Owners of 24 x 36 mm rangefinder cameras want a standard lens for everyday pictures in poor light: small enough to stay on the camera, and set by hand with the eye at the viewfinder. We need a 50 mm f/2 manual lens with a focus ring and an aperture ring. The camera gives it no power or signals.

What the rangefinder shows as sharp must be sharp on film at f/2. Focus must stay where it is left, and each whole stop must be found by feel. Sun just outside the frame is common. The lens is used outdoors in dust and dry cold, but not in rain.

We are an optical instrument maker with turning, milling, grinding, lapping and a collimator room. Regular suppliers cast, press, mould, sinter, heat-treat, plate, anodise, wind springs, polish glass and stock small hardware.

| Item | Target or limit |
|---|---|
| Output | 6,000 a year |
| Factory cost | €280 at most |
| Apertures | f/2 to f/16, whole stops |
| Closest focus | 0.8 m or nearer |
| Turn of focus ring | 200° at most |
| Largest diameter | 58 mm |
| Length ahead of flange, at closest focus | 55 mm at most |
| Mass | 280 g at most |
| Torque against end of travel | focus ring 2 N m, aperture ring 1.5 N m |
| Sideways push on front edge | 150 N |
| Temperature | -10 to 40 °C |
| Camera bayonet | four lugs, 43.4 mm across, on a 40.9 mm spigot; 52 mm flange; 30° locking turn; flange to film 27.8 mm |
| Camera rangefinder roller | 6.5 mm behind the flange at infinity, presses with 2 N, follows a 52 mm lens one to one |
| Filters | M39 x 0.5 |

**Design reasoning**

**What the camera and the hand demand**

The rangefinder fixes the focal length at about 52 mm, so f/2 needs a beam of 26 mm. With a 0.03 mm blur circle, the depth of focus at f/2 is 2 x 0.03 = ±0.06 mm. Play in the focusing threads must stay well inside that.

At 0.8 m a 51.8 mm lens works at a magnification of 0.075 and must move 51.8 x 0.075 = 3.9 mm. I provide 4.375 mm.

The hand is the heaviest load: 2 N m and 1.5 N m against the stops, and 150 N sideways on the front edge.

**Moving the glass and the rangefinder together**

1. **All the glass moves as one head.** Moving only the front glass would need less travel, but the roller follows one to one, so it would need a separate cam with its own rate. Here the rear end of the focusing tube is the cam. Its flat face lies 6.5 mm behind the flange at infinity and moves exactly as far as the glass.

2. **The head slides without turning.** A single thread between tube and barrel would be cheaper, but the aperture index would turn away from the user by half a turn. Instead the focus ring turns a sleeve between barrel and tube, and a key stops the tube from turning. The sleeve runs in the barrel on M43 x 0.75, which locates it both ways along the axis without a separate bearing.

3. **The sleeve sits inside the barrel.** The barrel is 51.2 mm across where it holds the flange screws. Round it there, a 2.7 mm sleeve wall and a 2.5 mm ring would give 51.2 + 2 x 5.2 = 61.6 mm, over the 58 mm limit.

4. **Half a turn covers the range.** The inner thread has an 8 mm lead and the outer adds 0.75 mm, so 180° gives 8.75 / 2 = 4.375 mm. The ±0.06 mm depth of focus is then about ±2.5° of ring. A 90° throw would halve that, and its lead of about 17 mm would be too steep to hold the setting.

5. **The inner thread has four starts.** Only about 7 mm of thread is engaged at infinity. A single 8 mm start would be in contact for less than one turn, while four spread the support all round. The lead angle is atan(8 / 119.7) = 3.8°, which holds the setting if friction exceeds about 0.065. I expect about 0.1 from greased brass.

6. **Brass runs in the threads, aluminium saves mass.** Sleeve and tube are brass C360. Barrel, head and both rings are aluminium 6061-T6. The focus ring alone, at 5.3 cm³, would gain about 31 g in brass and use up the whole mass margin. Barrel, sleeve and tube are lapped as a set to 0.01 mm end play per thread, 0.02 mm in all. The price is that they cannot be exchanged singly.

**Setting infinity without costly glass**

7. **A shim corrects the glass at infinity.** Holding every radius and thickness tightly enough to need no adjustment would work against the €280 target. I accept ordinary glass, with an estimated focus scatter of ±0.37 mm, and fit a 1.2 mm brass shim made up to 0.5 mm thinner or thicker to suit each head.

8. **The ring is locked after the cam is set.** Three cone-point screws enter a V-groove round the sleeve, so the ring can be fixed at any angle. They bear on the groove's front flank and draw the ring onto the sleeve's end. They are only snug, at 0.015 N m, so that the sleeve stays round.

**Six glasses about an iris**

9. **A double Gauss.** A triplet would save three glasses but would not hold the frame's corners at f/2. I use three single lenses in front, with a cemented doublet and a single lens behind. Spacers set the gaps and one threaded ring clamps each stack. The front glass is clear over 30 mm.

10. **Ten blades between the halves.** They close the opening from 16 to 2 mm. Each has a fixed pivot pin and a pin in a slanted slot of the drive ring. The blade's working edge follows the curve that gives one stop for every 16°. The blades run dry, so cold grease cannot drag on them.

11. **The head body carries the clicks and the stop.** A 1.5 mm ball drops into one of seven dimples. Its spring is compressed 0.9 mm at about 2 N/mm, which gives 1.8 N. Pivot holes, dimples, index and stop screw share one piece, so no thread's seating shifts the scale.

**Keeping the hand's torque out of the fine parts**

12. **The focus ring stops directly on the barrel.** A lug in the ring meets a shoulder at each end. At closest focus the contact is about 0.35 x 2.7 mm: 2,000 / 21.7 = 92 N, or roughly 100 MPa. The set screws carry none of it.

13. **The aperture ring has its own stop.** It meets an M2 screw head 1° beyond f/2 and f/16: 1,500 / 18.1 = 83 N, about 140 MPa in bending at the thread root. The drive screw and blades see only iris friction. The torque goes on through the guide screw, at about 150 MPa, and the key, at 82 N on at least 0.64 mm² beside its rounded corner, or about 130 MPa.

**Dust, side light and length**

14. **Overlaps replace gaskets.** The aperture ring's skirt stays about 5 mm inside the focus ring, or 3 mm at the slot for the drive screw, and the barrel's lip runs under the focus band. A built-in 10 mm hood would reach 57.9 mm, past the limit, so the rim has a groove for a clip-on hood.

**Making 6,000 a year**

- Barrel, rings, head body, front cell, spacers and retainers: turned, milled where needed, tumbled and black anodised. Die castings would need tools and still need turning on every fit.
- Sleeve, tube, drive ring and shim: turned brass. Threads need free run-out and lead-ins.
- Bayonet: turned and milled brass, chromed for wear.
- Blades: stamped from 0.05 mm spring steel. Key: stamped brass. Both need rounded corners.
- Blade pins and drive screw: headed from wire.
- Mounting dot: moulded ABS. Detent spring: coiled stainless wire.
- Bought: coated glass, slotted stainless screws, ISO 4027 set screws and the ball.

**Order of assembly**

1. Rivet the blade pins. Lay the blades in the head body, tucking the last under the first, then add the drive ring.
2. Put the spring and ball in the aperture ring. Slide it on from behind, then fit the stop and drive screws.
3. Load the front cell, front glasses and spacers, and tighten the name ring. Load the rear glasses and their retainer.
4. Join barrel, sleeve and tube, then fit the key and bayonet.
5. Turn the sleeve to the cam's height, then lock the focus ring at its infinity stop. Glue in the mounting dot.
6. Fit the guide screw, measure the head, and fit its shim. Join head and mount, and tighten the lock ring from behind.
7. Check on the collimator, then lacquer the lock ring and set screws. The other screws and threaded rings are lacquered as they are fitted.

**Check against the brief**

| Target | Verdict |
|---|---|
| 6,000 a year | The processes suit it; hours per lens must be summed against capacity, which is to be tested |
| €280 | Not costed, and must be before release; ordinary glass with a shim, uncast parts and stock screws serve it |
| f/2 to f/16 | Met by geometry, seven clicks; stop accuracy to be tested |
| Closest focus 0.8 m | Met, about 0.72 m |
| Focus turn 200° | Met, 180° |
| Diameter 58 mm | Met, 52.6 mm over the mounting dot |
| Length 55 mm | Met, 47.9 mm, or 48.4 mm with the thickest shim |
| Mass 280 g | Met, about 250 g |
| Focus stop, 2 N m | Met by calculation, about 100 MPa against 6061-T6's yield of about 275 MPa |
| Aperture stop, 1.5 N m | To be tested: the screw head will bed slightly into the aluminium ring. Preload must be added to the screws' 140 and 150 MPa and the sum kept under yield, about 215 MPa for soft 304 |
| 150 N sideways push | To be tested: 150 x 47.9 = 7,200 N mm tips the lens on the camera, whose springs must hold it, and one bayonet lug is only about 0.5 mm thick at one end; its bending must be worked out, and the ramp that thins it recut if it fails |
| -10 to 40 °C | To be tested, above all the grease |
| Bayonet and register | Drawn to the given sizes; fit and locking to be tested on a camera |
| Rangefinder | Travel met, one to one; focal length estimated at 51.8 mm, which at 0.72 m costs about 0.04 of the ±0.06 mm. Each further 0.1 mm short costs 0.02 mm, so the spread must be calculated and the glasses matched if need be; agreement at f/2 to be tested |
| Filters | Met, M39 x 0.5, with 3 mm of thread free |
| Dust, sun outside the frame | To be tested; the clip-on hood isn't drawn yet and must first be shaped to clear the corner rays |

These weak spots remain:

- The corners are dark at f/2, with an estimated 24 % of the axial beam, rising to 72 % at f/4. The buyer has still to be asked whether that will do; if not, the front and rear glasses must grow.
- The glasses have 0.03 mm radial play in their bores, so their centring is still to be tested, against a tolerance yet to be set by calculation.
- The lock ring, rear retainer and name ring have no spanner notches and need rubber tools.
- There are no gaskets, so the lens is not for rain.

design.py (build123d, millimetres) builds the pieces and their assembly, and ends with product, the parts list, where each made piece names the folder of its shop programs. Its other words: bodies: what moves as one, the first standing still; joins: how the copies of a body hold; joints: a tree, each at 0 in the pose drawn; holds_by: the pair that keeps a setting, or hand, or load; flexible: thin and springy; stops: copies that meet at the end of a range; loops: pins that close a linkage; couples: gears, screws, belts and cables; followers: pushed along until they touch; springs: their two ends; order: each copy with the way it comes from, and how far; show: about six seconds of the product at work; stands: false if it is held, hung or bolted down; mounted: what a wall, door or bench holds; set: formed after fitting; along: threaded on before the wire is fixed; part_of: the larger machine; yearly: how many are made in a year; spec: the ratings, loads, sizes and flows of such a product; lead: screwed in along its way.

FILE: design.py
"""50 mm f/2 rangefinder lens, at infinity and full aperture.

Pieces are built about the optical axis z, which runs forward from the bayonet flange; angles count from the focus index.
"""
from math import acos, asin, cos, degrees, log, radians, sin, sqrt, tan

from build123d import *


FIT, RUN, END_PLAY = 0.03, 0.04, 0.12  # radial play of a seat and of what turns; axial play of a trapped ring
EDGE = 0.2  # chamfer
FINE, RELIEF, UNDERCUT = 0.5, 1.3, 0.4  # ring threads: pitch, and width and depth of their relief
RIB_CUTTER, RIB_DEPTH = 1.5, 0.2
SCREW_D, SCREW_PITCH, SCREW_FREE, HEAD_D, HEAD_H, SLOT_W = 1.6, 0.35, 1.7, 2.5, 0.9, 0.4
PEG_D, PEG_PITCH, PEG_L, PEG_HEAD_D, PEG_HEAD_H, PEG_HOLE_L = 2, 0.4, 3, 3, 1.1, 4.2  # screws whose heads are a key and a stop
SPOT_D, SPOT_ANGLE = 1.2, 118  # drill points: the aperture index and the click dimples

# Bayonet: M mount, spigot 40.9, 27.8 from flange to film
FLANGE_R, FLANGE_T = 26, 3
SPIGOT_R, SPIGOT_Z, SPIGOT_LEAD, NECK_R, THROAT_R, MOUNT_Z = 20.45, -3.6, 0.3, 20.3, 19.6, -6.8
LUG_R, LUG_T, LUG_ROOT = 21.7, 1.6, 1.5
LUGS = [(11, 30), (94, 131), (172, 213), (277, 300)]
LUG_NOTCH_AT, LUG_NOTCH_W, LUG_NOTCH_H = 192, 1.5, 0.8
LATCH_AT, LATCH_W, LATCH_R, LATCH_H = 90, 3, 25, 2
LOCK_TURN = 30  # from entering the camera to latching
RAMP_WALL, RAMP_AT, RAMP_Z, RAMP_SLOPE, RAMP_ROOT = 11.5, -37, -4, 12, 3  # room for the rangefinder lever
FLANGE_SCREWS = [0, 45, -45, 135, -135]
FLANGE_SCREW_R, FLANGE_SCREW_L, FLANGE_HOLE_L, SINK_D, SINK_H = 23.4, 5, 4.4, 2.7, 1.1
PILOT_R, PILOT_Z = 21.6, 3.8  # centres the bayonet in the barrel

# Fixed barrel
BARREL_R, BARREL_Z = 25.6, 10
BARREL_RIBS = [side * (50 + k * 2.75) for side in (1, -1) for k in range(30)]
TICKS = [2.9, 6.2, 8.7, 12.5, 17.3, 25]  # depth of field at f/2 and f/4 to f/16, each side of the index
TICK_Z, TICK_L, TICK_DEPTH, TICK_FLANK, INDEX_W = 7.4, 2, 0.3, 30, 1.2
DOT_Z, DOT_D, DOT_H, DOT_SEAT, STUD_D, STUD_L = 6.5, 4, 1.4, 25.2, 2, 1.5  # mounting dot
DOT_AT = LATCH_AT - LOCK_TURN  # it faces the camera's latch button as the lens enters
GLUE_GAP = 0.1
LIP_R, LIP_Z = 22.6, 15.9  # carries the fixed thread and the stop shoulders
FIXED_R, FIXED_PITCH, FIXED_Z = 21.5, 0.75, (5.7, 11.5)  # M43 x 0.75
FIXED_RELIEF, FIXED_UNDERCUT, FIXED_CREST = 1.5, 0.6, 0.03  # the sleeve's crests are turned so much under size, and it runs on its flanks
STOP_AT, STOP_W, STOP_Z, STOP_FLOOR, STOP_LAND = 90, 3, 12.8, 12.4, 21.9  # a lug in the focus ring between two shoulders of the lip

# Helicoid: four starts, left hand, 30 degree stub form
LEAD, STARTS, FLANK = 8, 4, 15
HELIX_ROOT, HELIX_DEPTH, HELIX_PLAY = 18.75, 0.6, 0.05  # the play at crest and root holds the grease
LAP = 0.01  # end play on the flanks of each running thread: barrel, sleeve and tube are lapped together and stay a set
GROOVE_TIP = round((LEAD / STARTS + LAP) / 2 - (HELIX_DEPTH + HELIX_PLAY) * tan(radians(FLANK)), 3)
HELIX_Z, HELIX_LEAD_IN = (-0.5, 13), 0.7
THROW = 180
TRAVEL = (LEAD + FIXED_PITCH) * THROW / 360  # infinity to 0.7 m
SLEEVE_Z = 19
KEY_AT, KEY_Z, KEY_T, KEY_W, KEY_R = 180, 4.1, 1, 4, 17.7  # keeps the tube from turning
KEY_SCREW_R, KEY_SCREW_Y, KEY_SCREW_L, KEY_HOLE_L, KEY_EAR, KEY_CORNER = 23, 3.5, 3.5, 3.9, 1.7, 1.5
KEYWAY_Z = (-0.6, 5.4)
GUIDE_Z = 11.9  # the screw that keys the head in the tube

# Rangefinder cam: the rear end of the helicoid tube, its face flat and bare
CAM_R, CAM_BORE, CAM_Z, CAM_STEP_R, CAM_STEP_Z = 18.7, 17.5, -6.5, 17.1, -4.2
SEAT_R, SEAT_Z = 16.25, (8.5, 14)  # seat of the optical head
SHIM_BORE, SHIM_R, SHIM_T, SHIM_RANGE = 16.4, 18.4, 1.2, 0.5  # sets infinity: made to each head's measured focus, up to 0.5 thinner or thicker
SHIM_NOTCH_W, SHIM_NOTCH_R = PEG_HEAD_D + 0.2, SEAT_R + PEG_HEAD_H + 0.1  # lets the shim pass the guide screw
TUBE_SLOTS = [(KEY_W, KEY_R - 0.1, *KEYWAY_Z), (PEG_HEAD_D + 2 * RUN, 16, GUIDE_Z - SHIM_RANGE - 0.2, 15)]  # keyway and notch: width, floor, centres of the ends

# Focus ring: clamped against its infinity stop once the sleeve is turned to the cam's right height
BAND_R, GRIP_R, GRIP_Z, GRIP_BEVEL, GRIP_RIBS = 23.7, 24, (16.9, 25.7), 0.3, 114
NOSE_R, NOSE_Z = 21.6, 30.6
BAND_Z, BAND_BORE, BAND_STEP = BARREL_Z + 0.2, LIP_R + 0.15, LIP_Z + 0.3
GRUB_ANGLES, GRUB_Z, GRUB_L = [-96 + k * 120 for k in range(3)], 17.7, 2.5  # set screws, only snug at 0.015 N m so that the sleeve stays round
GRUB_TIP, GRUB_SLOPE = 0.4, tan(radians(30))  # ISO 4027 cone point of 120 degrees
VEE_Z, VEE_W = GRUB_Z - 0.1, 1.4  # groove round the sleeve: the points bear on its front flank and draw the ring onto its seat
VEE_R = FIXED_R - VEE_W / 2 * GRUB_SLOPE
GRUB_R = VEE_R + (GRUB_Z - VEE_Z + GRUB_TIP / 2) * GRUB_SLOPE + GRUB_L

# Glass, ground to order, a double Gauss of f 51.8: front radius, rear radius (+ bulges forward), thickness, rim and clear radius
GLASS = {"front": (29.1, 100, 4.4, 15.75, 15),  # n 1.72
         "second": (19.7, 32.9, 4.6, 13, 11.2),  # n 1.72
         "third": (40, 12.5, 2, 12, 9),  # n 1.70
         "doublet": (-14.9, -22.5, 5.2, 10.5, 8.6),  # n 1.63 and 1.72, cemented on a flat and bought as one
         "rear": (0, -29.8, 4.6, 13, 11.9)}  # n 1.72
VERTEX = {"front": 34, "second": 29.2, "third": 25.6, "doublet": 7.4, "rear": 2.6}  # of each rear face
RIM = {name: glass[3] + FIT for name, glass in GLASS.items()}
SPACER_R = {"second": 12.3, "third": 11, "doublet": 9.8}  # where a spacer bears on that glass

# Head body, lock ring and rear retainer; the rings are plain, and are turned by a rubber cone in the bore or a rubber cup on the end
TAIL_R, TAIL_Z, RETAINER_R = 15, 2.5, 13.5  # M27 x 0.5 inside
LOCK_THREAD_R, LOCK_THREAD_Z = 16, 5.3  # M32 x 0.5
RETAINER_BORE, RETAINER_Z, RETAINER_STEP = 12.6, 2.2, 3.5
LOCK_R, LOCK_BORE, LOCK_Z, LOCK_LIP = 16.95, 14.2, -2.3, RETAINER_Z - SHIM_RANGE - 0.2
BODY_R, SHOULDER_Z = 17.5, SEAT_Z[1] + SHIM_T  # bears the aperture ring

# Aperture scale: even steps from f/2 to f/16
STOPS, STEP, OVERTRAVEL = 6, 16, 1
CLICKS = [stop * STEP for stop in range(STOPS + 1)]
ENDS = (-OVERTRAVEL, CLICKS[-1] + OVERTRAVEL)
PEG_AT, PEG_Z = 18, SHOULDER_Z + PEG_HEAD_D / 2 + 0.1  # the stop screw, between the ends of a gap in the ring's skirt
GAP_Z = PEG_Z + PEG_HEAD_D / 2 + 0.1

# Iris
BLADES, BLADE_T, BLADE_END, BLADE_SPAN = 10, 0.05, 1.7, 132
BLADE_RISE = 1.5  # degrees: the blades bend to weave over each other, and are drawn flat and tilted
OPEN_R, PIVOT_R = 8, 12
CHORD = 2 * PIVOT_R * sin(radians(BLADE_SPAN / 2))
PIN_HOLE, PIN_L, TENON_D = 1.6, 1.4, 0.8
RIVET_D, RIVET_TOP, RIVET_H = 1.4, 0.7, 0.04  # a flat cone that the next blade slides over
FLOOR_Z, FLOOR_BORE, BLADE_ROOM, BLADE_BORE = 18.5, 8.3, 0.8, 14.2
DRIVE_R, DRIVE_BORE, DRIVE_T, HUB_BORE, HUB_L = 15.2, 8.4, 1.5, 13, 4.2
CAM_OFFSET, CAM_SLOT = 7, (6.8, 10.1)  # the drive ring's slots: how far their line passes the axis, and their ends along it
CAM_AT = -BLADE_SPAN - degrees(acos(CAM_OFFSET / PIVOT_R))
PLATE_Z = FLOOR_Z + BLADE_ROOM
DRIVE_AT, DRIVE_Z = 270, 21.9
DRIVE_SCREW_L, DRIVE_HEAD_D, DRIVE_HEAD_L, DRIVE_NECK_D, DRIVE_NECK_L = 2, 2.2, 4.5, 1.1, 0.5
DRIVE_SLOT, SAW_D, SAW_R = 2.5, 12, 20.8
SAW_ARC = (DRIVE_AT - ENDS[1], DRIVE_AT - ENDS[0])
FORK_W, FORK_Z = DRIVE_HEAD_D + 2 * RUN, DRIVE_Z + 1.4
CELL_Z, CELL_STEP = PLATE_Z + DRIVE_T + 0.2, PLATE_Z + HUB_L + END_PLAY  # the front cell drops into the body and traps the drive ring

# Aperture ring, between the shim and the body's filter rim, and name ring
RING_R, RING_Z, RING_BEVEL = 23.5, (31.5, 35.3), 22.1
RING_RIBS = [-10 - k * 3.4 for k in range(73)]
SKIRT_R, SKIRT_Z, HEM_R = 20.6, 21.5, 18.6
BALL_AT, BALL_R, BALL_D, POCKET_D, POCKET_L = 180, 19.1, 1.5, 1.6, 5.5
SPRING_D, SPRING_WIRE, SPRING_COILS, SPRING_FREE = 1.4, 0.25, 11, 5.4  # shorter than its pocket, so that the ball nests there
RIM_R, RIM_Z = 22, (RING_Z[1] + END_PLAY, 43.5)
HOOD_Z, HOOD_W, HOOD_R = 38.9, 1.85, 21.1  # groove for a clip-on hood
MARK_Z = 37.7
FILTER_R, FILTER_FLOOR, NAME_Z = 19.5, 36.7, (38, 40.5)  # M39 x 0.5 filter thread
NAME_BORE, FLARE_R, FLARE_Z = 17.8, 17.2, 34.1  # ring and body open out from the glass, clear of the rays to the frame's corners

SPOT_H = SPOT_D / 2 / tan(radians(SPOT_ANGLE / 2))
BALL_Z = RIM_Z[0] + SPOT_H - BALL_D / 2 / sin(radians(SPOT_ANGLE / 2))
SPRING_Z = RING_Z[1] - POCKET_L
SPRING_L = BALL_Z - sqrt((BALL_D / 2) ** 2 - (SPRING_D / 2 - SPRING_WIRE) ** 2) - SPRING_Z  # the ball sits in the end coil


def polar(r, angle):
    return r * cos(radians(angle)), r * sin(radians(angle))


def radial(r, angle, z):
    """A place at radius r whose z axis points outward."""
    return Rot(0, 0, angle) * Pos(r, 0, z) * Rot(0, 90, 0)


def sag(radius, r):
    return radius * (1 - sqrt(1 - (r / radius) ** 2)) if radius else 0


def front_z(name, r):
    front, _, thick, _, clear = GLASS[name]
    return VERTEX[name] + thick - sag(front, min(r, clear) if front < 0 else r)


def rear_z(name, r):
    _, rear, _, _, clear = GLASS[name]
    return VERTEX[name] - sag(rear, min(r, clear) if rear > 0 else r)


def swing(turn):
    """The turn of a blade for a turn of the drive ring."""
    normal = CAM_AT - turn
    return 270 - BLADE_SPAN / 2 - normal % 360 - degrees(acos((CAM_OFFSET - PIVOT_R * cos(radians(normal))) / CHORD))


def opening(stop, way):
    """A point on the round opening that is so many stops down, seen from the blade: its pivot is the origin, its other pin on x."""
    return Vector(polar(PIVOT_R, BLADE_SPAN / 2 - 90 + swing(stop * STEP))) + Vector(polar(OPEN_R * 2 ** (-stop / 2), way))


def blade_edge(stop):
    """Where the blade's working edge touches that opening."""
    closing = OPEN_R * 2 ** (-stop / 2) * log(2) / 2
    moving = PIVOT_R * radians(swing(stop * STEP + 0.5) - swing(stop * STEP - 0.5)) * STEP
    return opening(stop, BLADE_SPAN / 2 - 90 + swing(stop * STEP) + degrees(asin(closing / moving)))


def turned(*corners):
    """Revolves a half section of corners (r, z), or (r, z, chamfer)."""
    points = []
    for before, corner, after in zip(corners[-1:] + corners, corners, corners[1:] + corners):
        here = Vector(corner[:2])
        points += [here + (Vector(p[:2]) - here).normalized() * corner[2] for p in (before, after)] if corner[2:] else [here]
    revolve(Plane.XZ * Face(Wire.make_polygon(points)), Axis.Z)


def flutes(r, angles, z0, z1):
    with Locations([(*polar(r - RIB_DEPTH + RIB_CUTTER / 2, a), (z0 + z1) / 2) for a in angles]):
        Cylinder(RIB_CUTTER / 2, z1 - z0, mode=Mode.SUBTRACT)


def helix_grooves(root, crest, z0, z1, phase):
    """The helicoid's grooves from z0 to z1; one of them crosses angle 0 at z = phase."""
    pitch, mouth = LEAD / STARTS, GROOVE_TIP / 2 + abs(crest - root) * tan(radians(FLANK))
    section = Plane.XZ * Face(Wire.make_polygon([(root, -GROOVE_TIP / 2), (crest, -mouth), (crest, mouth), (root, GROOVE_TIP / 2)]))
    turn = Solid.sweep(section, Wire([Edge.make_helix(LEAD, LEAD, root, lefthand=True)]), is_frenet=True)
    for k in range(int((z0 - LEAD) // pitch), int(z1 // pitch) + 2):
        add(Pos(0, 0, phase + k * pitch) * turn, mode=Mode.SUBTRACT, clean=False)


def lug_gaps():
    """From and to what angle the centre of the root radius runs between the lugs."""
    r = NECK_R + LUG_ROOT
    return r, [(a[1] + degrees(LUG_ROOT / r), b[0] % 360 + 360 * (b[0] < a[0]) - degrees(LUG_ROOT / r)) for a, b in zip(LUGS, LUGS[1:] + LUGS)]


def engraving():
    """The barrel's ticks and index, as strokes between points (angle, z)."""
    top = TICK_Z + TICK_L
    ticks = [((side * a, TICK_Z), (side * a, top)) for a in TICKS for side in (1, -1)]
    arrow = [((side * degrees(INDEX_W / 2 / BARREL_R), TICK_Z), (0, top)) for side in (1, -1)]
    return ticks + arrow + [((-TICKS[0], TICK_Z), (TICKS[0], TICK_Z))]


def make_bayonet():
    with BuildPart() as bayonet:
        turned((THROAT_R, MOUNT_Z), (LUG_R, MOUNT_Z, EDGE), (LUG_R, MOUNT_Z + LUG_T), (NECK_R, MOUNT_Z + LUG_T), (NECK_R, SPIGOT_Z),
               (SPIGOT_R, SPIGOT_Z + SPIGOT_LEAD), (SPIGOT_R, 0), (FLANGE_R, 0, EDGE), (FLANGE_R, FLANGE_T, EDGE), (PILOT_R - FIT, FLANGE_T),
               (PILOT_R - FIT, PILOT_Z, EDGE), (THROAT_R, PILOT_Z))
        with BuildPart(mode=Mode.SUBTRACT) as ramp:
            with BuildSketch(Plane.XY.offset(MOUNT_Z - 5)):
                Polygon(polar(15, RAMP_WALL), polar(23, RAMP_WALL), polar(30, RAMP_AT), polar(23, RAMP_WALL - 100), polar(15, RAMP_WALL - 100), align=None)
            extrude(amount=5 - MOUNT_Z, dir=(0, 0, 1))
            split(bisect_by=Plane(Rot(0, 0, RAMP_AT) * Pos(0, 0, RAMP_Z) * Rot(RAMP_SLOPE, 0, 0)), keep=Keep.BOTTOM)
            fillet(ramp.edges().sort_by(Axis.Z)[-1], RAMP_ROOT)
        r, gaps = lug_gaps()
        with BuildSketch(Plane.XY.offset(MOUNT_Z)):
            for start, end in gaps:
                SlotArc(Edge.make_circle(r, start_angle=start, end_angle=end), 2 * LUG_ROOT)
        extrude(amount=LUG_T, mode=Mode.SUBTRACT)
        with Locations(Rot(0, 0, LUG_NOTCH_AT) * Pos(NECK_R, 0, MOUNT_Z)):
            Box(4, LUG_NOTCH_W, 2 * LUG_NOTCH_H, mode=Mode.SUBTRACT)
        with BuildSketch():
            SlotCenterPoint(polar(FLANGE_R, LATCH_AT), polar(LATCH_R, LATCH_AT), LATCH_W)
        extrude(amount=LATCH_H, mode=Mode.SUBTRACT)
        with Locations([Pos(polar(FLANGE_SCREW_R, a)) * Rot(180, 0, 0) for a in FLANGE_SCREWS]):
            CounterBoreHole(SCREW_FREE / 2, SINK_D / 2, SINK_H, FLANGE_T)
    return bayonet.part


def make_barrel():
    with BuildPart() as barrel:
        turned((PILOT_R, FLANGE_T, EDGE), (BARREL_R, FLANGE_T, EDGE), (BARREL_R, BARREL_Z, EDGE), (LIP_R, BARREL_Z), (LIP_R, LIP_Z), (PILOT_R, LIP_Z),
               (PILOT_R, FIXED_Z[1] + 0.5), (FIXED_R, FIXED_Z[1] + 0.5), (FIXED_R, FIXED_Z[0]), (PILOT_R, FIXED_Z[0] - 0.1))
        flutes(BARREL_R, BARREL_RIBS, FLANGE_T, BARREL_Z)
        # half a turn of the lip is cut away for the stop lug, and the shoulders are bevelled to clear its root
        with BuildSketch(Plane(Rot(0, 0, STOP_AT) * Pos(0, -STOP_W / 2, STOP_FLOOR))):
            Polygon((STOP_LAND, 0), (STOP_LAND + 3, -3), (BARREL_R, BARREL_R), (-BARREL_R, BARREL_R), (-STOP_LAND - 3, -3), (-STOP_LAND, 0), align=None)
        extrude(amount=LIP_Z - STOP_FLOOR, mode=Mode.SUBTRACT)
        with BuildSketch(Plane(Rot(0, 0, KEY_AT) * Pos(0, 0, FLANGE_T))):
            with Locations((KEY_SCREW_R - KEY_EAR, 0)):
                RectangleRounded(4 * KEY_EAR + 0.2, 2 * (KEY_SCREW_Y + KEY_EAR) + 0.2, KEY_CORNER)
        extrude(amount=KEY_Z + KEY_T - FLANGE_T, mode=Mode.SUBTRACT)
        with Locations([Pos(*polar(FLANGE_SCREW_R, a), FLANGE_T) for a in FLANGE_SCREWS]):
            Hole(SCREW_D / 2, FLANGE_HOLE_L)
        with Locations([Rot(0, 0, KEY_AT) * Pos(KEY_SCREW_R, y, KEY_Z + KEY_T) for y in (KEY_SCREW_Y, -KEY_SCREW_Y)]):
            Hole(SCREW_D / 2, KEY_HOLE_L)
        with Locations(radial(DOT_SEAT, DOT_AT, DOT_Z)):
            Cylinder(DOT_D / 2, DOT_H, align=(Align.CENTER, Align.CENTER, Align.MIN), mode=Mode.SUBTRACT)
            Hole(STUD_D / 2, STUD_L + 0.2)
        for (a0, z0), (a1, z1) in engraving():
            (x0, y0), (x1, y1), deep = polar(BARREL_R, a0), polar(BARREL_R, a1), 2 * TICK_DEPTH
            with BuildSketch(Plane.YZ.offset(x0 + TICK_DEPTH)):
                SlotCenterPoint(((y0 + y1) / 2, (z0 + z1) / 2), (y1, z1), 2 * deep * tan(radians(TICK_FLANK)))
            extrude(amount=-0.95 * deep, taper=TICK_FLANK, mode=Mode.SUBTRACT)
    return barrel.part


def make_sleeve():
    bore, (start, end) = HELIX_ROOT + HELIX_PLAY, FIXED_Z
    with BuildPart() as sleeve:
        turned((bore, start, HELIX_LEAD_IN), (FIXED_R, start, 0.5), (FIXED_R, end), (FIXED_R - FIXED_UNDERCUT, end), (FIXED_R - FIXED_UNDERCUT, end + FIXED_RELIEF),
               (FIXED_R, end + FIXED_RELIEF), (FIXED_R, VEE_Z - VEE_W / 2), (VEE_R, VEE_Z), (FIXED_R, VEE_Z + VEE_W / 2), (FIXED_R, SLEEVE_Z, EDGE), (bore, SLEEVE_Z, HELIX_LEAD_IN))
        helix_grooves(bore + HELIX_DEPTH, bore - HELIX_PLAY, start, SLEEVE_Z, LEAD / STARTS / 2)
    return sleeve.part


def make_helicoid():
    crest, (start, end) = HELIX_ROOT + HELIX_DEPTH, HELIX_Z
    with BuildPart() as tube:
        turned((CAM_BORE, CAM_Z), (CAM_R, CAM_Z, EDGE / 2), (CAM_R, start - 0.6), (crest, start), (crest, end), (CAM_R, end), (CAM_R, SEAT_Z[1], EDGE),
               (SEAT_R, SEAT_Z[1], EDGE), (SEAT_R, SEAT_Z[0]), (CAM_STEP_R, SEAT_Z[0]), (CAM_STEP_R, CAM_STEP_Z + 0.4), (CAM_BORE, CAM_STEP_Z))
        helix_grooves(HELIX_ROOT, crest + HELIX_PLAY, start - 0.6, end, 0)
        for width, floor, rear, front in TUBE_SLOTS:
            with BuildSketch(Plane(radial(floor, KEY_AT, (rear + front) / 2))):
                SlotCenterToCenter(front - rear, width)
            extrude(amount=4, mode=Mode.SUBTRACT)
    return tube.part


def make_key():
    with BuildPart() as key:
        with BuildSketch() as outline:
            with Locations((KEY_SCREW_R, 0)):
                SlotCenterToCenter(2 * KEY_SCREW_Y, 2 * KEY_EAR, rotation=90)
            with Locations((KEY_R, 0)):
                Rectangle(KEY_SCREW_R - KEY_R, KEY_W - 2 * RUN, align=(Align.MIN, Align.CENTER))
            fillet(outline.vertices().filter_by_position(Axis.Y, -KEY_W / 2, KEY_W / 2), 0.3)
            with Locations((KEY_SCREW_R, KEY_SCREW_Y), (KEY_SCREW_R, -KEY_SCREW_Y)):
                Circle(SCREW_FREE / 2, mode=Mode.SUBTRACT)
        extrude(amount=KEY_T)
    return key.part

def make_focus_ring():
    with BuildPart() as ring:
        turned((BAND_BORE, BAND_Z, EDGE), (BAND_R, BAND_Z, EDGE), (BAND_R, GRIP_Z[0]), (GRIP_R, GRIP_Z[0]), (GRIP_R, GRIP_Z[1], GRIP_BEVEL), (NOSE_R, GRIP_Z[1]),
               (NOSE_R, NOSE_Z, EDGE), (SKIRT_R + 0.15, NOSE_Z), (SKIRT_R + 0.15, SLEEVE_Z), (FIXED_R + FIT, SLEEVE_Z), (FIXED_R + FIT, STOP_Z), (BAND_BORE, STOP_Z))
        with BuildSketch(Plane(Rot(0, 0, STOP_AT) * Pos(0, 0, STOP_Z))) as recess:
            Circle(BAND_BORE)
            with Locations((BAND_BORE, 0)):
                Rectangle(8, STOP_W, mode=Mode.SUBTRACT)
            fillet(recess.vertices().filter_by_position(Axis.X, FIXED_R, BAND_R), RIB_CUTTER / 2)
        extrude(amount=BAND_STEP - STOP_Z, mode=Mode.SUBTRACT)
        flutes(GRIP_R, [k * 360 / GRIP_RIBS for k in range(GRIP_RIBS)], *GRIP_Z)
        with Locations([radial(GRIP_R, a, GRUB_Z) for a in GRUB_ANGLES]):
            Hole(SCREW_D / 2, 3)
    return ring.part


def make_shim():
    with BuildPart() as shim:
        turned((SHIM_BORE, 0), (SHIM_R, 0), (SHIM_R, SHIM_T), (SHIM_BORE, SHIM_T))
        Box(SHIM_NOTCH_R, SHIM_NOTCH_W, SHIM_T, align=(Align.MIN, Align.CENTER, Align.MIN), mode=Mode.SUBTRACT)
    return shim.part


def make_lock_ring():
    r, z = LOCK_THREAD_R, LOCK_THREAD_Z
    with BuildPart() as ring:
        turned((LOCK_BORE, LOCK_Z, EDGE), (LOCK_R, LOCK_Z, EDGE), (LOCK_R, SEAT_Z[0], EDGE), (r, SEAT_Z[0]), (r, z), (r + 0.1, z), (r + 0.1, z - RELIEF),
               (TAIL_R + 0.3, z - RELIEF), (TAIL_R + 0.3, LOCK_LIP), (RETAINER_R, LOCK_LIP))
    return ring.part


def make_head_body():
    seat, glass = front_z("doublet", RIM["doublet"]), rear_z("rear", GLASS["rear"][4])
    step = rear_z("doublet", GLASS["doublet"][3]) - 0.2
    with BuildPart() as body:
        turned((RETAINER_R, TAIL_Z), (TAIL_R, TAIL_Z, EDGE), (TAIL_R, LOCK_THREAD_Z), (LOCK_THREAD_R, LOCK_THREAD_Z, 0.3),
               (LOCK_THREAD_R, SEAT_Z[0]), (LOCK_THREAD_R - UNDERCUT, SEAT_Z[0]), (LOCK_THREAD_R - UNDERCUT, SEAT_Z[0] + RELIEF),
               (SEAT_R - FIT, SEAT_Z[0] + RELIEF), (SEAT_R - FIT, SHOULDER_Z), (BODY_R, SHOULDER_Z, EDGE / 2), (BODY_R, RIM_Z[0]), (RIM_R, RIM_Z[0], EDGE),
               (RIM_R, HOOD_Z), (HOOD_R, HOOD_Z), (HOOD_R, HOOD_Z + HOOD_W), (RIM_R, HOOD_Z + HOOD_W), (RIM_R, RIM_Z[1], EDGE),
               (FILTER_R, RIM_Z[1]), (FILTER_R, FILTER_FLOOR + RELIEF), (FILTER_R + 0.1, FILTER_FLOOR + RELIEF), (FILTER_R + 0.1, FILTER_FLOOR),
               (FLARE_R, FILTER_FLOOR), (RIM["front"], FLARE_Z), (RIM["front"], CELL_STEP), (DRIVE_R, CELL_STEP), (DRIVE_R, PLATE_Z), (BLADE_BORE, PLATE_Z), (BLADE_BORE, FLOOR_Z),
               (FLOOR_BORE, FLOOR_Z), (FLOOR_BORE, seat), (RIM["doublet"], seat), (RIM["doublet"], step, EDGE), (RIM["rear"], step),
               (RIM["rear"], glass + RELIEF - 0.3), (RETAINER_R + 0.1, glass + RELIEF - 0.3), (RETAINER_R + 0.1, glass - 0.3), (RETAINER_R, glass - 0.3))
        with Locations((0, 0, FLOOR_Z)), PolarLocations(PIVOT_R, BLADES):
            Hole(PIN_HOLE / 2, PIN_L)
        with BuildSketch(Plane.XY.offset(DRIVE_Z)):
            SlotArc(Edge.make_circle(SAW_R, Plane.XY, *SAW_ARC), SAW_D)
        extrude(amount=DRIVE_SLOT / 2, both=True, mode=Mode.SUBTRACT)
        with Locations(radial(SEAT_R - FIT, KEY_AT, GUIDE_Z), radial(BODY_R, PEG_AT, PEG_Z)):
            Hole(PEG_D / 2, PEG_HOLE_L)
        # click dimples and aperture index
        with Locations(*[Pos(*polar(BALL_R, BALL_AT - a), RIM_Z[0]) * Rot(180, 0, 0) for a in CLICKS], radial(RIM_R, 0, MARK_Z)):
            Cone(0, SPOT_D / 2, SPOT_H, align=(Align.CENTER, Align.CENTER, Align.MAX), mode=Mode.SUBTRACT)
    return body.part


def make_rear_retainer():
    clear = GLASS["rear"][4]
    with BuildPart() as ring:
        turned((RETAINER_BORE, RETAINER_Z), (RETAINER_R, RETAINER_Z), (RETAINER_R, rear_z("rear", clear), 0.3), (clear, rear_z("rear", clear)),
               (clear, RETAINER_STEP), (RETAINER_BORE, RETAINER_STEP))
    return ring.part


def make_front_cell():
    r, clear, seat = GLASS["front"][3], GLASS["third"][4], rear_z("third", RIM["third"])
    step, front = front_z("third", GLASS["third"][3]) + 0.1, front_z("second", GLASS["second"][3]) + 0.1
    with BuildPart() as cell:
        turned((clear, CELL_Z), (HUB_BORE - 0.15, CELL_Z, EDGE), (HUB_BORE - 0.15, CELL_STEP), (r, CELL_STEP, EDGE), (r, front, EDGE),
               (RIM["second"], front, EDGE), (RIM["second"], step), (RIM["third"], step, EDGE), (RIM["third"], seat), (clear, seat))
    return cell.part


def make_name_ring():
    clear, (back, face) = GLASS["front"][4], NAME_Z
    glass = front_z("front", clear)
    with BuildPart() as ring:
        turned((clear, glass), (RIM["front"] - 0.1, glass), (FLARE_R - 0.1, FILTER_FLOOR + 0.3), (FILTER_R - 1.2, FILTER_FLOOR + 0.3), (FILTER_R, back), (FILTER_R, face, 0.3),
               (NAME_BORE, face))
    return ring.part


def make_front_spacer():
    r, bore, rim = SPACER_R["second"], GLASS["front"][4], GLASS["front"][3]
    rear, front = front_z("second", r), rear_z("front", rim - EDGE)  # up to the edge of the glass's bevel
    with BuildPart() as spacer:
        turned((r, rear), (rim, rear), (rim, front), (bore, front))
    return spacer.part


def make_middle_spacer():
    r, rim = SPACER_R["third"], GLASS["second"][3]
    rear, front = front_z("third", r), rear_z("second", rim - EDGE)
    with BuildPart() as spacer:
        turned((r, rear), (rim, rear), (rim, front), (r, front))
    return spacer.part


def make_rear_spacer():
    r, rim, bore = SPACER_R["doublet"], GLASS["rear"][3], GLASS["rear"][4]
    with BuildPart() as spacer:
        turned((bore, front_z("rear", rim)), (rim, front_z("rear", rim)), (rim, rear_z("doublet", r)), (r, rear_z("doublet", r)))
    return spacer.part


def make_glass(name):
    front, rear, _, rim, clear = GLASS[name]
    with BuildPart() as glass:
        with BuildSketch(Plane.XZ) as half:
            with BuildLine():
                for z, hollow in ((rear_z, rear > 0), (front_z, front < 0)):
                    r = clear if hollow else rim  # a hollow face ends in a flat land
                    if z(name, r) == z(name, 0):
                        Line((0, z(name, 0)), (r, z(name, r)))
                    else:
                        TangentArc((0, z(name, 0)), (r, z(name, r)), tangent=(1, 0))
                    if hollow:
                        Line((r, z(name, r)), (rim, z(name, r)))
                for r in (0, rim):
                    Line((r, rear_z(name, r)), (r, front_z(name, r)))
            make_face()
            chamfer(half.vertices().group_by(Axis.X)[-1], EDGE)
        revolve(axis=Axis.Z)
    return glass.part


def make_blade():
    centre = (opening(0, 0) + opening(0, 180)) / 2
    back = 90 + degrees(acos(OPEN_R * (1 - 2 ** (-STOPS / 2)) / (opening(STOPS, 0).Y - centre.Y)))  # the side of the notch that only clears the openings
    with BuildPart() as blade:
        with BuildSketch() as outline:
            with Locations(centre):
                Circle(PIVOT_R + BLADE_END)
            split(bisect_by=Plane.ZX.offset(-BLADE_END))
            fillet(outline.vertices().group_by(Axis.Y)[0], BLADE_END)
            # the notch's working edge closes the iris by one stop at each step of the ring
            with BuildLine():
                Spline([blade_edge(k / 2) for k in range(2 * STOPS + 1)])
                ThreePointArc(blade_edge(STOPS), opening(STOPS, 90), opening(STOPS, back))
                Line(opening(STOPS, back), opening(0, back))
                ThreePointArc(opening(0, back), opening(0, 270), blade_edge(0))
            make_face(mode=Mode.SUBTRACT)
            fillet(outline.vertices().group_by(Axis.Y)[0].sort_by(Axis.X)[1:3], 1)
            with Locations((0, 0), (CHORD, 0)):
                Circle(TENON_D / 2, mode=Mode.SUBTRACT)
        extrude(amount=BLADE_T)
    return blade.part


def make_blade_pin():
    r = PIN_HOLE / 2 - RUN
    with BuildPart() as pin:
        turned((0, -PIN_L), (r, -PIN_L, EDGE / 2), (r, 0), (TENON_D / 2, 0), (TENON_D / 2, BLADE_T), (RIVET_D / 2, BLADE_T), (RIVET_TOP / 2, BLADE_T + RIVET_H), (0, BLADE_T + RIVET_H))
    return pin.part


def make_drive_ring():
    with BuildPart() as ring:
        turned((DRIVE_BORE, PLATE_Z), (DRIVE_R - RUN, PLATE_Z, EDGE), (DRIVE_R - RUN, PLATE_Z + HUB_L, EDGE), (HUB_BORE, PLATE_Z + HUB_L),
               (HUB_BORE, PLATE_Z + DRIVE_T), (DRIVE_BORE, PLATE_Z + DRIVE_T))
        with BuildSketch(Plane.XY.offset(PLATE_Z)), PolarLocations(CAM_OFFSET, BLADES, CAM_AT):
            SlotCenterPoint((0, sum(CAM_SLOT) / 2), (0, CAM_SLOT[1]), PIN_HOLE)
        extrude(amount=DRIVE_T + 0.1, mode=Mode.SUBTRACT)
        with Locations(radial(DRIVE_R, DRIVE_AT, DRIVE_Z)):
            Hole(SCREW_D / 2, DRIVE_R - HUB_BORE + 0.5)
    return ring.part


def make_drive_screw():
    r = DRIVE_HEAD_D / 2
    with BuildPart() as screw:
        turned((0, -DRIVE_SCREW_L), (SCREW_D / 2, -DRIVE_SCREW_L, EDGE), (SCREW_D / 2, -DRIVE_NECK_L), (DRIVE_NECK_D / 2, -DRIVE_NECK_L), (DRIVE_NECK_D / 2, 0),
               (r, 0), (r, DRIVE_HEAD_L, EDGE), (0, DRIVE_HEAD_L))
        with Locations((0, 0, DRIVE_HEAD_L)):
            Box(HEAD_D, SLOT_W, HEAD_H, mode=Mode.SUBTRACT)
    return screw.part


def make_aperture_ring():
    bore, (rear, front) = BODY_R + RUN, RING_Z
    with BuildPart() as ring:
        turned((bore, SHOULDER_Z, EDGE / 2), (HEM_R, SHOULDER_Z), (HEM_R, SKIRT_Z), (SKIRT_R, SKIRT_Z, EDGE), (SKIRT_R, rear - 0.3), (RING_BEVEL, rear - 0.3),
               (RING_R, rear), (RING_R, front, EDGE), (bore, front, EDGE))
        flutes(RING_R, RING_RIBS, rear - 0.3, front)
        with Locations(Rot(0, 0, DRIVE_AT) * Pos(SKIRT_R - 1, 0, SHOULDER_Z)):
            Box(6, FORK_W, 2 * (FORK_Z - SHOULDER_Z), mode=Mode.SUBTRACT)
        # the gap for the stop screw, which also keeps the ring on while the head is out of its mount
        first, last = [[(Rot(0, 0, PEG_AT + end) * Pos(r, side * PEG_HEAD_D / 2)).position for r in (bore - 1, 2 * bore)] for end, side in zip(ENDS, (-1, 1))]
        with BuildSketch(Plane.XY.offset(SHOULDER_Z)):
            Polygon(*first, *reversed(last), align=None)
        extrude(amount=GAP_Z - SHOULDER_Z, mode=Mode.SUBTRACT)
        with Locations((*polar(BALL_R, BALL_AT), front)):
            Hole(POCKET_D / 2, POCKET_L)
    return ring.part


def make_spring():
    """The room that the coils take"""
    with BuildPart() as spring:
        turned((SPRING_D / 2 - SPRING_WIRE, 0), (SPRING_D / 2, 0), (SPRING_D / 2, SPRING_L), (SPRING_D / 2 - SPRING_WIRE, SPRING_L))
    return spring.part


def make_dot():
    with BuildPart() as dot:
        with BuildSketch(Plane.XZ):
            with BuildLine():
                Polyline((0, DOT_H), (0, -STUD_L), (STUD_D / 2 - GLUE_GAP - 0.03, -STUD_L), (STUD_D / 2 - GLUE_GAP, 0), (DOT_D / 2 - GLUE_GAP, 0))
                TangentArc((0, DOT_H), (DOT_D / 2 - GLUE_GAP, 0), tangent=(1, 0))
            make_face()
        revolve(axis=Axis.Z)
    return dot.part


def make_screw(length, d=SCREW_D, head=HEAD_D, high=HEAD_H):
    with BuildPart() as screw:
        turned((0, -length), (d / 2, -length, EDGE), (d / 2, 0), (head / 2, 0), (head / 2, high, EDGE / 2), (0, high))
        with Locations((0, 0, high)):
            Box(head, d / 4, high, mode=Mode.SUBTRACT)
    return screw.part


def make_set_screw():
    with BuildPart() as screw:
        turned((0, -GRUB_L), (GRUB_TIP / 2, -GRUB_L), (SCREW_D / 2, (SCREW_D - GRUB_TIP) / 2 * GRUB_SLOPE - GRUB_L), (SCREW_D / 2, 0), (0, 0))
        with BuildSketch():
            RegularPolygon(0.35, 6, major_radius=False)
        extrude(amount=-0.8, mode=Mode.SUBTRACT)
    return screw.part


POSE = Location((0, 0, FLANGE_R), (-90, 0, -116))
BLADE_ANGLES = [k * 360 / BLADES for k in range(BLADES)]
BLADE_PLACES = [POSE * Rot(0, 0, a) * Pos(PIVOT_R, 0, FLOOR_Z + 0.08) * Rot(0, 0, 270 - BLADE_SPAN / 2) * Rot(0, -BLADE_RISE, 0) for a in BLADE_ANGLES]

if __name__ == "__main__":
    blade, pin, set_screw = make_blade(), make_blade_pin(), make_set_screw()
    flange_screw, key_screw, peg = make_screw(FLANGE_SCREW_L), make_screw(KEY_SCREW_L), make_screw(PEG_L, PEG_D, PEG_HEAD_D, PEG_HEAD_H)
    key_place = POSE * Rot(0, 0, KEY_AT) * Pos(0, 0, KEY_Z)
    assembly = Compound(children=[
        POSE * make_bayonet(),  # Bayonet-1
        POSE * make_barrel(),  # Barrel-1
        *[POSE * Pos(*polar(FLANGE_SCREW_R, a), SINK_H) * Rot(180, 0, -40) * flange_screw for a in FLANGE_SCREWS],  # Flange screw
        POSE * radial(DOT_SEAT, DOT_AT, DOT_Z) * make_dot(),  # Mounting dot-1
        key_place * make_key(),  # Guide key-1
        *[key_place * Pos(KEY_SCREW_R, y) * Rot(180, 0, 0) * key_screw for y in (KEY_SCREW_Y, -KEY_SCREW_Y)],  # Key screw
        POSE * make_sleeve(),  # Helicoid sleeve-1
        POSE * make_focus_ring(),  # Focus ring-1
        *[POSE * radial(GRUB_R, a, GRUB_Z) * set_screw for a in GRUB_ANGLES],  # Set screw
        POSE * make_helicoid(),  # Cam helicoid-1
        POSE * Rot(0, 0, KEY_AT) * Pos(0, 0, SEAT_Z[1]) * make_shim(),  # Shim-1
        POSE * make_lock_ring(),  # Lock ring-1
        POSE * make_head_body(),  # Head body-1
        POSE * radial(SEAT_R - FIT, KEY_AT, GUIDE_Z) * peg,  # Guide screw-1
        POSE * radial(BODY_R, PEG_AT, PEG_Z) * peg,  # Stop screw-1
        POSE * make_glass("doublet"),  # Doublet-1
        POSE * make_rear_spacer(),  # Rear spacer-1
        POSE * make_glass("rear"),  # Rear lens-1
        POSE * make_rear_retainer(),  # Rear retainer-1
        *[place * blade for place in BLADE_PLACES],  # Iris blade
        *[place * end * pin for place in BLADE_PLACES for end in (Pos(), Pos(CHORD, 0, BLADE_T) * Rot(180, 0, 0))],  # Blade pin
        POSE * make_drive_ring(),  # Drive ring-1
        POSE * radial(DRIVE_R - RUN, DRIVE_AT, DRIVE_Z) * make_drive_screw(),  # Drive screw-1
        POSE * make_aperture_ring(),  # Aperture ring-1
        POSE * Pos(*polar(BALL_R, BALL_AT), SPRING_Z) * make_spring(),  # Detent spring-1
        POSE * Pos(*polar(BALL_R, BALL_AT), BALL_Z) * Sphere(BALL_D / 2),  # Detent ball-1
        POSE * make_front_cell(),  # Front cell-1
        POSE * make_glass("third"),  # Third lens-1
        POSE * make_middle_spacer(),  # Middle spacer-1
        POSE * make_glass("second"),  # Second lens-1
        POSE * make_front_spacer(),  # Front spacer-1
        POSE * make_glass("front"),  # Front lens-1
        POSE * make_name_ring(),  # Name ring-1
    ])


def at(r, angle, z):
    return list((POSE * Pos(*polar(r, angle), z)).position)


def outward(angle, length=1):
    return list(Vector(at(length, angle, 0)) - POSE.position)


def thread(male, r, pitch, z0, z1):
    return {"male": male, "d": 2 * r, "pitch": pitch, "from": [0, 0, z0], "to": [0, 0, z1]}


def alloy(folder, *threads):
    return {"folder": folder, "material": "aluminium 6061-T6", "finish": "black anodised", "threads": list(threads)}


def brass(folder, finish, *threads):
    return {"folder": folder, "material": "brass C360", "finish": finish, "threads": list(threads)}


def slotted(length, d=SCREW_D, head=HEAD_D, pitch=SCREW_PITCH):
    return {"bought": f"spectacle screw M{d} x {length}, head {head}, slotted, stainless", "material": "stainless steel 304", "finish": "stainless steel", "grams": 0.1,
            "threads": [thread(True, d / 2, pitch, 0, -length)]}


def lens(name, kind, grams):
    return {"bought": f"coated {kind}, {2 * GLASS[name][3]:g} mm, optical glass", "material": "glass", "finish": "#b4743c clear", "grams": grams}


def put(way, *copies, travel=50):
    return {"put": list(copies), "from": way, "travel": travel}


def copies(name, count):
    return [f"{name}-{k + 1}" for k in range(count)]


FORE, AFT, CENTRE = [0, 1, 0], [0, -1, 0], at(0, 0, 0)
IRIS = list(enumerate(BLADE_ANGLES, 1))
product = {
    "name": "50 mm f/2 rangefinder lens",
    "yearly": 6000,

    "pieces": {
        "Bayonet": brass("bayonet", "chrome"),
        "Barrel": alloy("barrel", thread(False, FIXED_R, FIXED_PITCH, FIXED_Z[0], FIXED_Z[1] + 0.5)),
        "Mounting dot": {"folder": "dot", "material": "ABS", "finish": "red plastic"},
        "Guide key": {"folder": "key", "material": "brass C260", "finish": "brass"},
        "Helicoid sleeve": brass("sleeve", "brass", thread(True, FIXED_R, FIXED_PITCH, *FIXED_Z)),
        "Focus ring": alloy("focus_ring"),
        "Cam helicoid": {**brass("helicoid", "brass"), "inside": "blackened brass"},  # blackened outside too, but for the cam's face and the thread
        "Shim": brass("shim", "brass"),
        "Lock ring": alloy("lock_ring", thread(False, LOCK_THREAD_R, FINE, LOCK_THREAD_Z, SEAT_Z[0])),
        "Head body": alloy("head_body", thread(True, LOCK_THREAD_R, FINE, LOCK_THREAD_Z, SEAT_Z[0]), thread(False, RETAINER_R, FINE, TAIL_Z, RETAINER_Z + 2.6),
                           thread(False, FILTER_R, FINE, FILTER_FLOOR + RELIEF, RIM_Z[1])),
        "Rear spacer": alloy("rear_spacer"),
        "Rear retainer": alloy("rear_retainer", thread(True, RETAINER_R, FINE, RETAINER_Z, RETAINER_Z + 2.8)),
        "Iris blade": {"folder": "blade", "material": "spring steel", "finish": "blackened steel", "flexible": True},
        "Blade pin": {"folder": "blade_pin", "material": "brass C260", "finish": "brass", "set": True},
        "Drive ring": brass("drive_ring", "blackened brass"),
        "Drive screw": {"folder": "drive_screw", "material": "bolt steel 23MnB4", "finish": "blackened steel", "threads": [thread(True, SCREW_D / 2, SCREW_PITCH, -DRIVE_NECK_L, -DRIVE_SCREW_L)]},
        "Aperture ring": alloy("aperture_ring"),
        "Detent spring": {"folder": "spring", "material": "stainless steel 304", "finish": "stainless steel"},
        "Front cell": alloy("front_cell"),
        "Middle spacer": alloy("middle_spacer"),
        "Front spacer": alloy("front_spacer"),
        "Name ring": alloy("name_ring", thread(True, FILTER_R, FINE, *NAME_Z)),
        "Front lens": lens("front", "positive meniscus lens", 9),
        "Second lens": lens("second", "positive meniscus lens", 7),
        "Third lens": lens("third", "negative meniscus lens", 6),
        "Doublet": lens("doublet", "cemented doublet lens", 7),
        "Rear lens": lens("rear", "plano-convex lens", 6),
        "Flange screw": slotted(FLANGE_SCREW_L),
        "Key screw": slotted(KEY_SCREW_L),
        "Guide screw": slotted(PEG_L, PEG_D, PEG_HEAD_D, PEG_PITCH),
        "Stop screw": slotted(PEG_L, PEG_D, PEG_HEAD_D, PEG_PITCH),
        "Set screw": {"bought": f"set screw ISO 4027 M{SCREW_D} x {GRUB_L}, cone point, hexagon socket, 45H", "material": "alloy steel 42CrMo4", "finish": "blackened steel", "grams": 0.03,
                      "threads": [thread(True, SCREW_D / 2, SCREW_PITCH, 0, -GRUB_L)]},
        "Detent ball": {"bought": "BALL 1.5"},
    },
    "bodies": {
        "mount": ["Bayonet-1", "Barrel-1"],
        "focus ring": ["Helicoid sleeve-1", "Focus ring-1", *copies("Set screw", 3)],
        "head": ["Cam helicoid-1", "Shim-1", "Lock ring-1", "Head body-1", "Guide screw-1", "Stop screw-1", "Doublet-1", "Rear spacer-1", "Rear lens-1", "Rear retainer-1", "Front cell-1",
                 "Third lens-1", "Middle spacer-1", "Second lens-1", "Front spacer-1", "Front lens-1", "Name ring-1"],
        "aperture ring": ["Aperture ring-1", "Detent spring-1"],
        "drive ring": ["Drive ring-1", "Drive screw-1"],
        "ball": ["Detent ball-1"],
        **{f"blade {k}": [f"Iris blade-{k}", f"Blade pin-{2 * k - 1}", f"Blade pin-{2 * k}"] for k, _ in IRIS},
    },
    # the screws and the threaded rings are also locked with a spot of lacquer, which solvent frees
    "joins": [["Mounting dot-1", "Barrel-1", "glue"], *[[f"Blade pin-{2 * k - end}", f"Iris blade-{k}", "stake"] for k, _ in IRIS for end in (1, 0)]],
    "joints": [
        {"name": "focus", "type": "screw", "on": "mount", "moves": "focus ring", "at": CENTRE, "axis": FORE, "pitch": FIXED_PITCH, "range": [0, THROW]},
        {"name": "extension", "type": "slide", "on": "mount", "moves": "head", "at": CENTRE, "axis": FORE, "range": [0, TRAVEL]},
        {"name": "aperture", "type": "hinge", "on": "head", "moves": "aperture ring", "at": at(0, 0, DRIVE_Z), "axis": AFT, "range": ENDS,
         "holds_by": ["Detent ball-1", "Head body-1"]},
        {"name": "iris", "type": "hinge", "on": "head", "moves": "drive ring", "at": at(0, 0, DRIVE_Z), "axis": AFT, "range": ENDS},
        {"name": "click", "type": "slide", "on": "aperture ring", "moves": "ball", "at": at(BALL_R, BALL_AT, BALL_Z), "axis": FORE, "range": [-0.3, 0]},
        *[{"name": f"swing {k}", "type": "hinge", "on": "head", "moves": f"blade {k}", "at": at(PIVOT_R, a, FLOOR_Z), "axis": AFT, "range": [swing(end) for end in ENDS]} for k, a in IRIS],
    ],
    "stops": [{"joint": "focus", "at": end, "between": ["Focus ring-1", "Barrel-1"]} for end in (0, THROW)]
    + [{"joint": "aperture", "at": end, "between": ["Aperture ring-1", "Stop screw-1"]} for end in ENDS],
    "couples": [{"follows": "extension", "drive": "focus", "ratio": TRAVEL / THROW, "between": ["Cam helicoid-1", "Helicoid sleeve-1"], "left": True, "starts": STARTS}],
    "loops": [{"type": "slot", "between": ["aperture ring", "drive ring"], "at": at(HEM_R, DRIVE_AT, DRIVE_Z), "axis": outward(DRIVE_AT), "along": FORE},
              *[{"type": "slot", "between": ["drive ring", f"blade {k}"], "at": at(PIVOT_R, a - BLADE_SPAN, PLATE_Z + DRIVE_T / 2), "axis": FORE,
                 "along": outward(a + CAM_AT + 90)} for k, a in IRIS]],
    "followers": [{"joint": "click", "between": ["Detent ball-1", "Head body-1"], "toward": 1}],
    "springs": [{"copy": "Detent spring-1", "from": ["aperture ring", at(BALL_R, BALL_AT, SPRING_Z)], "to": ["ball", at(BALL_R, BALL_AT, SPRING_Z + SPRING_L)]}],
    "order": [
        *[{"group": f"leaf {k}", "steps": [{"put": [f"Iris blade-{k}"]}, put(AFT, f"Blade pin-{2 * k - 1}", travel=5), put(FORE, f"Blade pin-{2 * k}", travel=5)]} for k, _ in IRIS],
        {"group": "click ring", "steps": [{"put": ["Aperture ring-1"]}, put(FORE, "Detent spring-1"), put(FORE, "Detent ball-1")]},
        {"group": "focusing mount", "steps": [
            {"put": ["Barrel-1"]},
            put(FORE, "Helicoid sleeve-1"),
            {**put(FORE, "Cam helicoid-1", travel=28), "lead": -LEAD, "at": CENTRE},
            {"put": ["Guide key-1"], "path": [[0, -2.5, 0], outward(KEY_AT, 10)]},
            put(AFT, *copies("Key screw", 2)),
            put(AFT, "Bayonet-1"),
            put(AFT, *copies("Flange screw", 5)),
            put(FORE, "Focus ring-1"),
            *[put(outward(a), f"Set screw-{k}", travel=10) for k, a in enumerate(GRUB_ANGLES, 1)],
            put(outward(DOT_AT), "Mounting dot-1", travel=10)]},
        {"put": ["Head body-1"]},
        # each blade is set into its pivot hole, the last ones tucked under the lifted tips of the first; their pins then show through the drive ring's slots
        *[put(FORE, f"@leaf {k}") for k, _ in IRIS],
        put(FORE, "Drive ring-1"),
        put(AFT, "@click ring"),
        put(outward(PEG_AT), "Stop screw-1", travel=10),
        put(outward(DRIVE_AT), "Drive screw-1", travel=10),
        *[put(FORE, f"{name}-1") for name in ("Front cell", "Third lens", "Middle spacer", "Second lens", "Front spacer", "Front lens", "Name ring")],
        *[put(AFT, f"{name}-1") for name in ("Doublet", "Rear spacer", "Rear lens", "Rear retainer")],
        put(outward(KEY_AT), "Guide screw-1", travel=10),
        put(AFT, "Shim-1"),
        put(AFT, "@focusing mount"),
        put(AFT, "Lock ring-1"),
    ],
    "show": [{"move": {"aperture": CLICKS[-1]}, "seconds": 1.5}, {"move": {"focus": THROW}, "seconds": 1.5},
             {"move": {"aperture": 0}, "seconds": 1.5}, {"move": {"focus": 0}, "seconds": 1.5}],
    "stands": False, "mounted": ["Bayonet-1"], "part_of": "rangefinder camera",
    "spec": {"size": [2 * FLANGE_R, RIM_Z[1] - MOUNT_Z, 2 * FLANGE_R], "grams": 250, "mates": [["Head body-1", "M39x0.5"]],
             "work": [{"drive": "focus", "by": "finger", "out": "extension", "travel": 4.4, "newtons": 2}],
             "loads": [{"joint": "focus", "newton_metres": 2}, {"joint": "aperture", "newton_metres": 1.5}, {"on": "Head body-1", "newtons": 150, "way": [0, 0, -1], "at": at(RIM_R, 26, RIM_Z[1] - 1)}]},
}
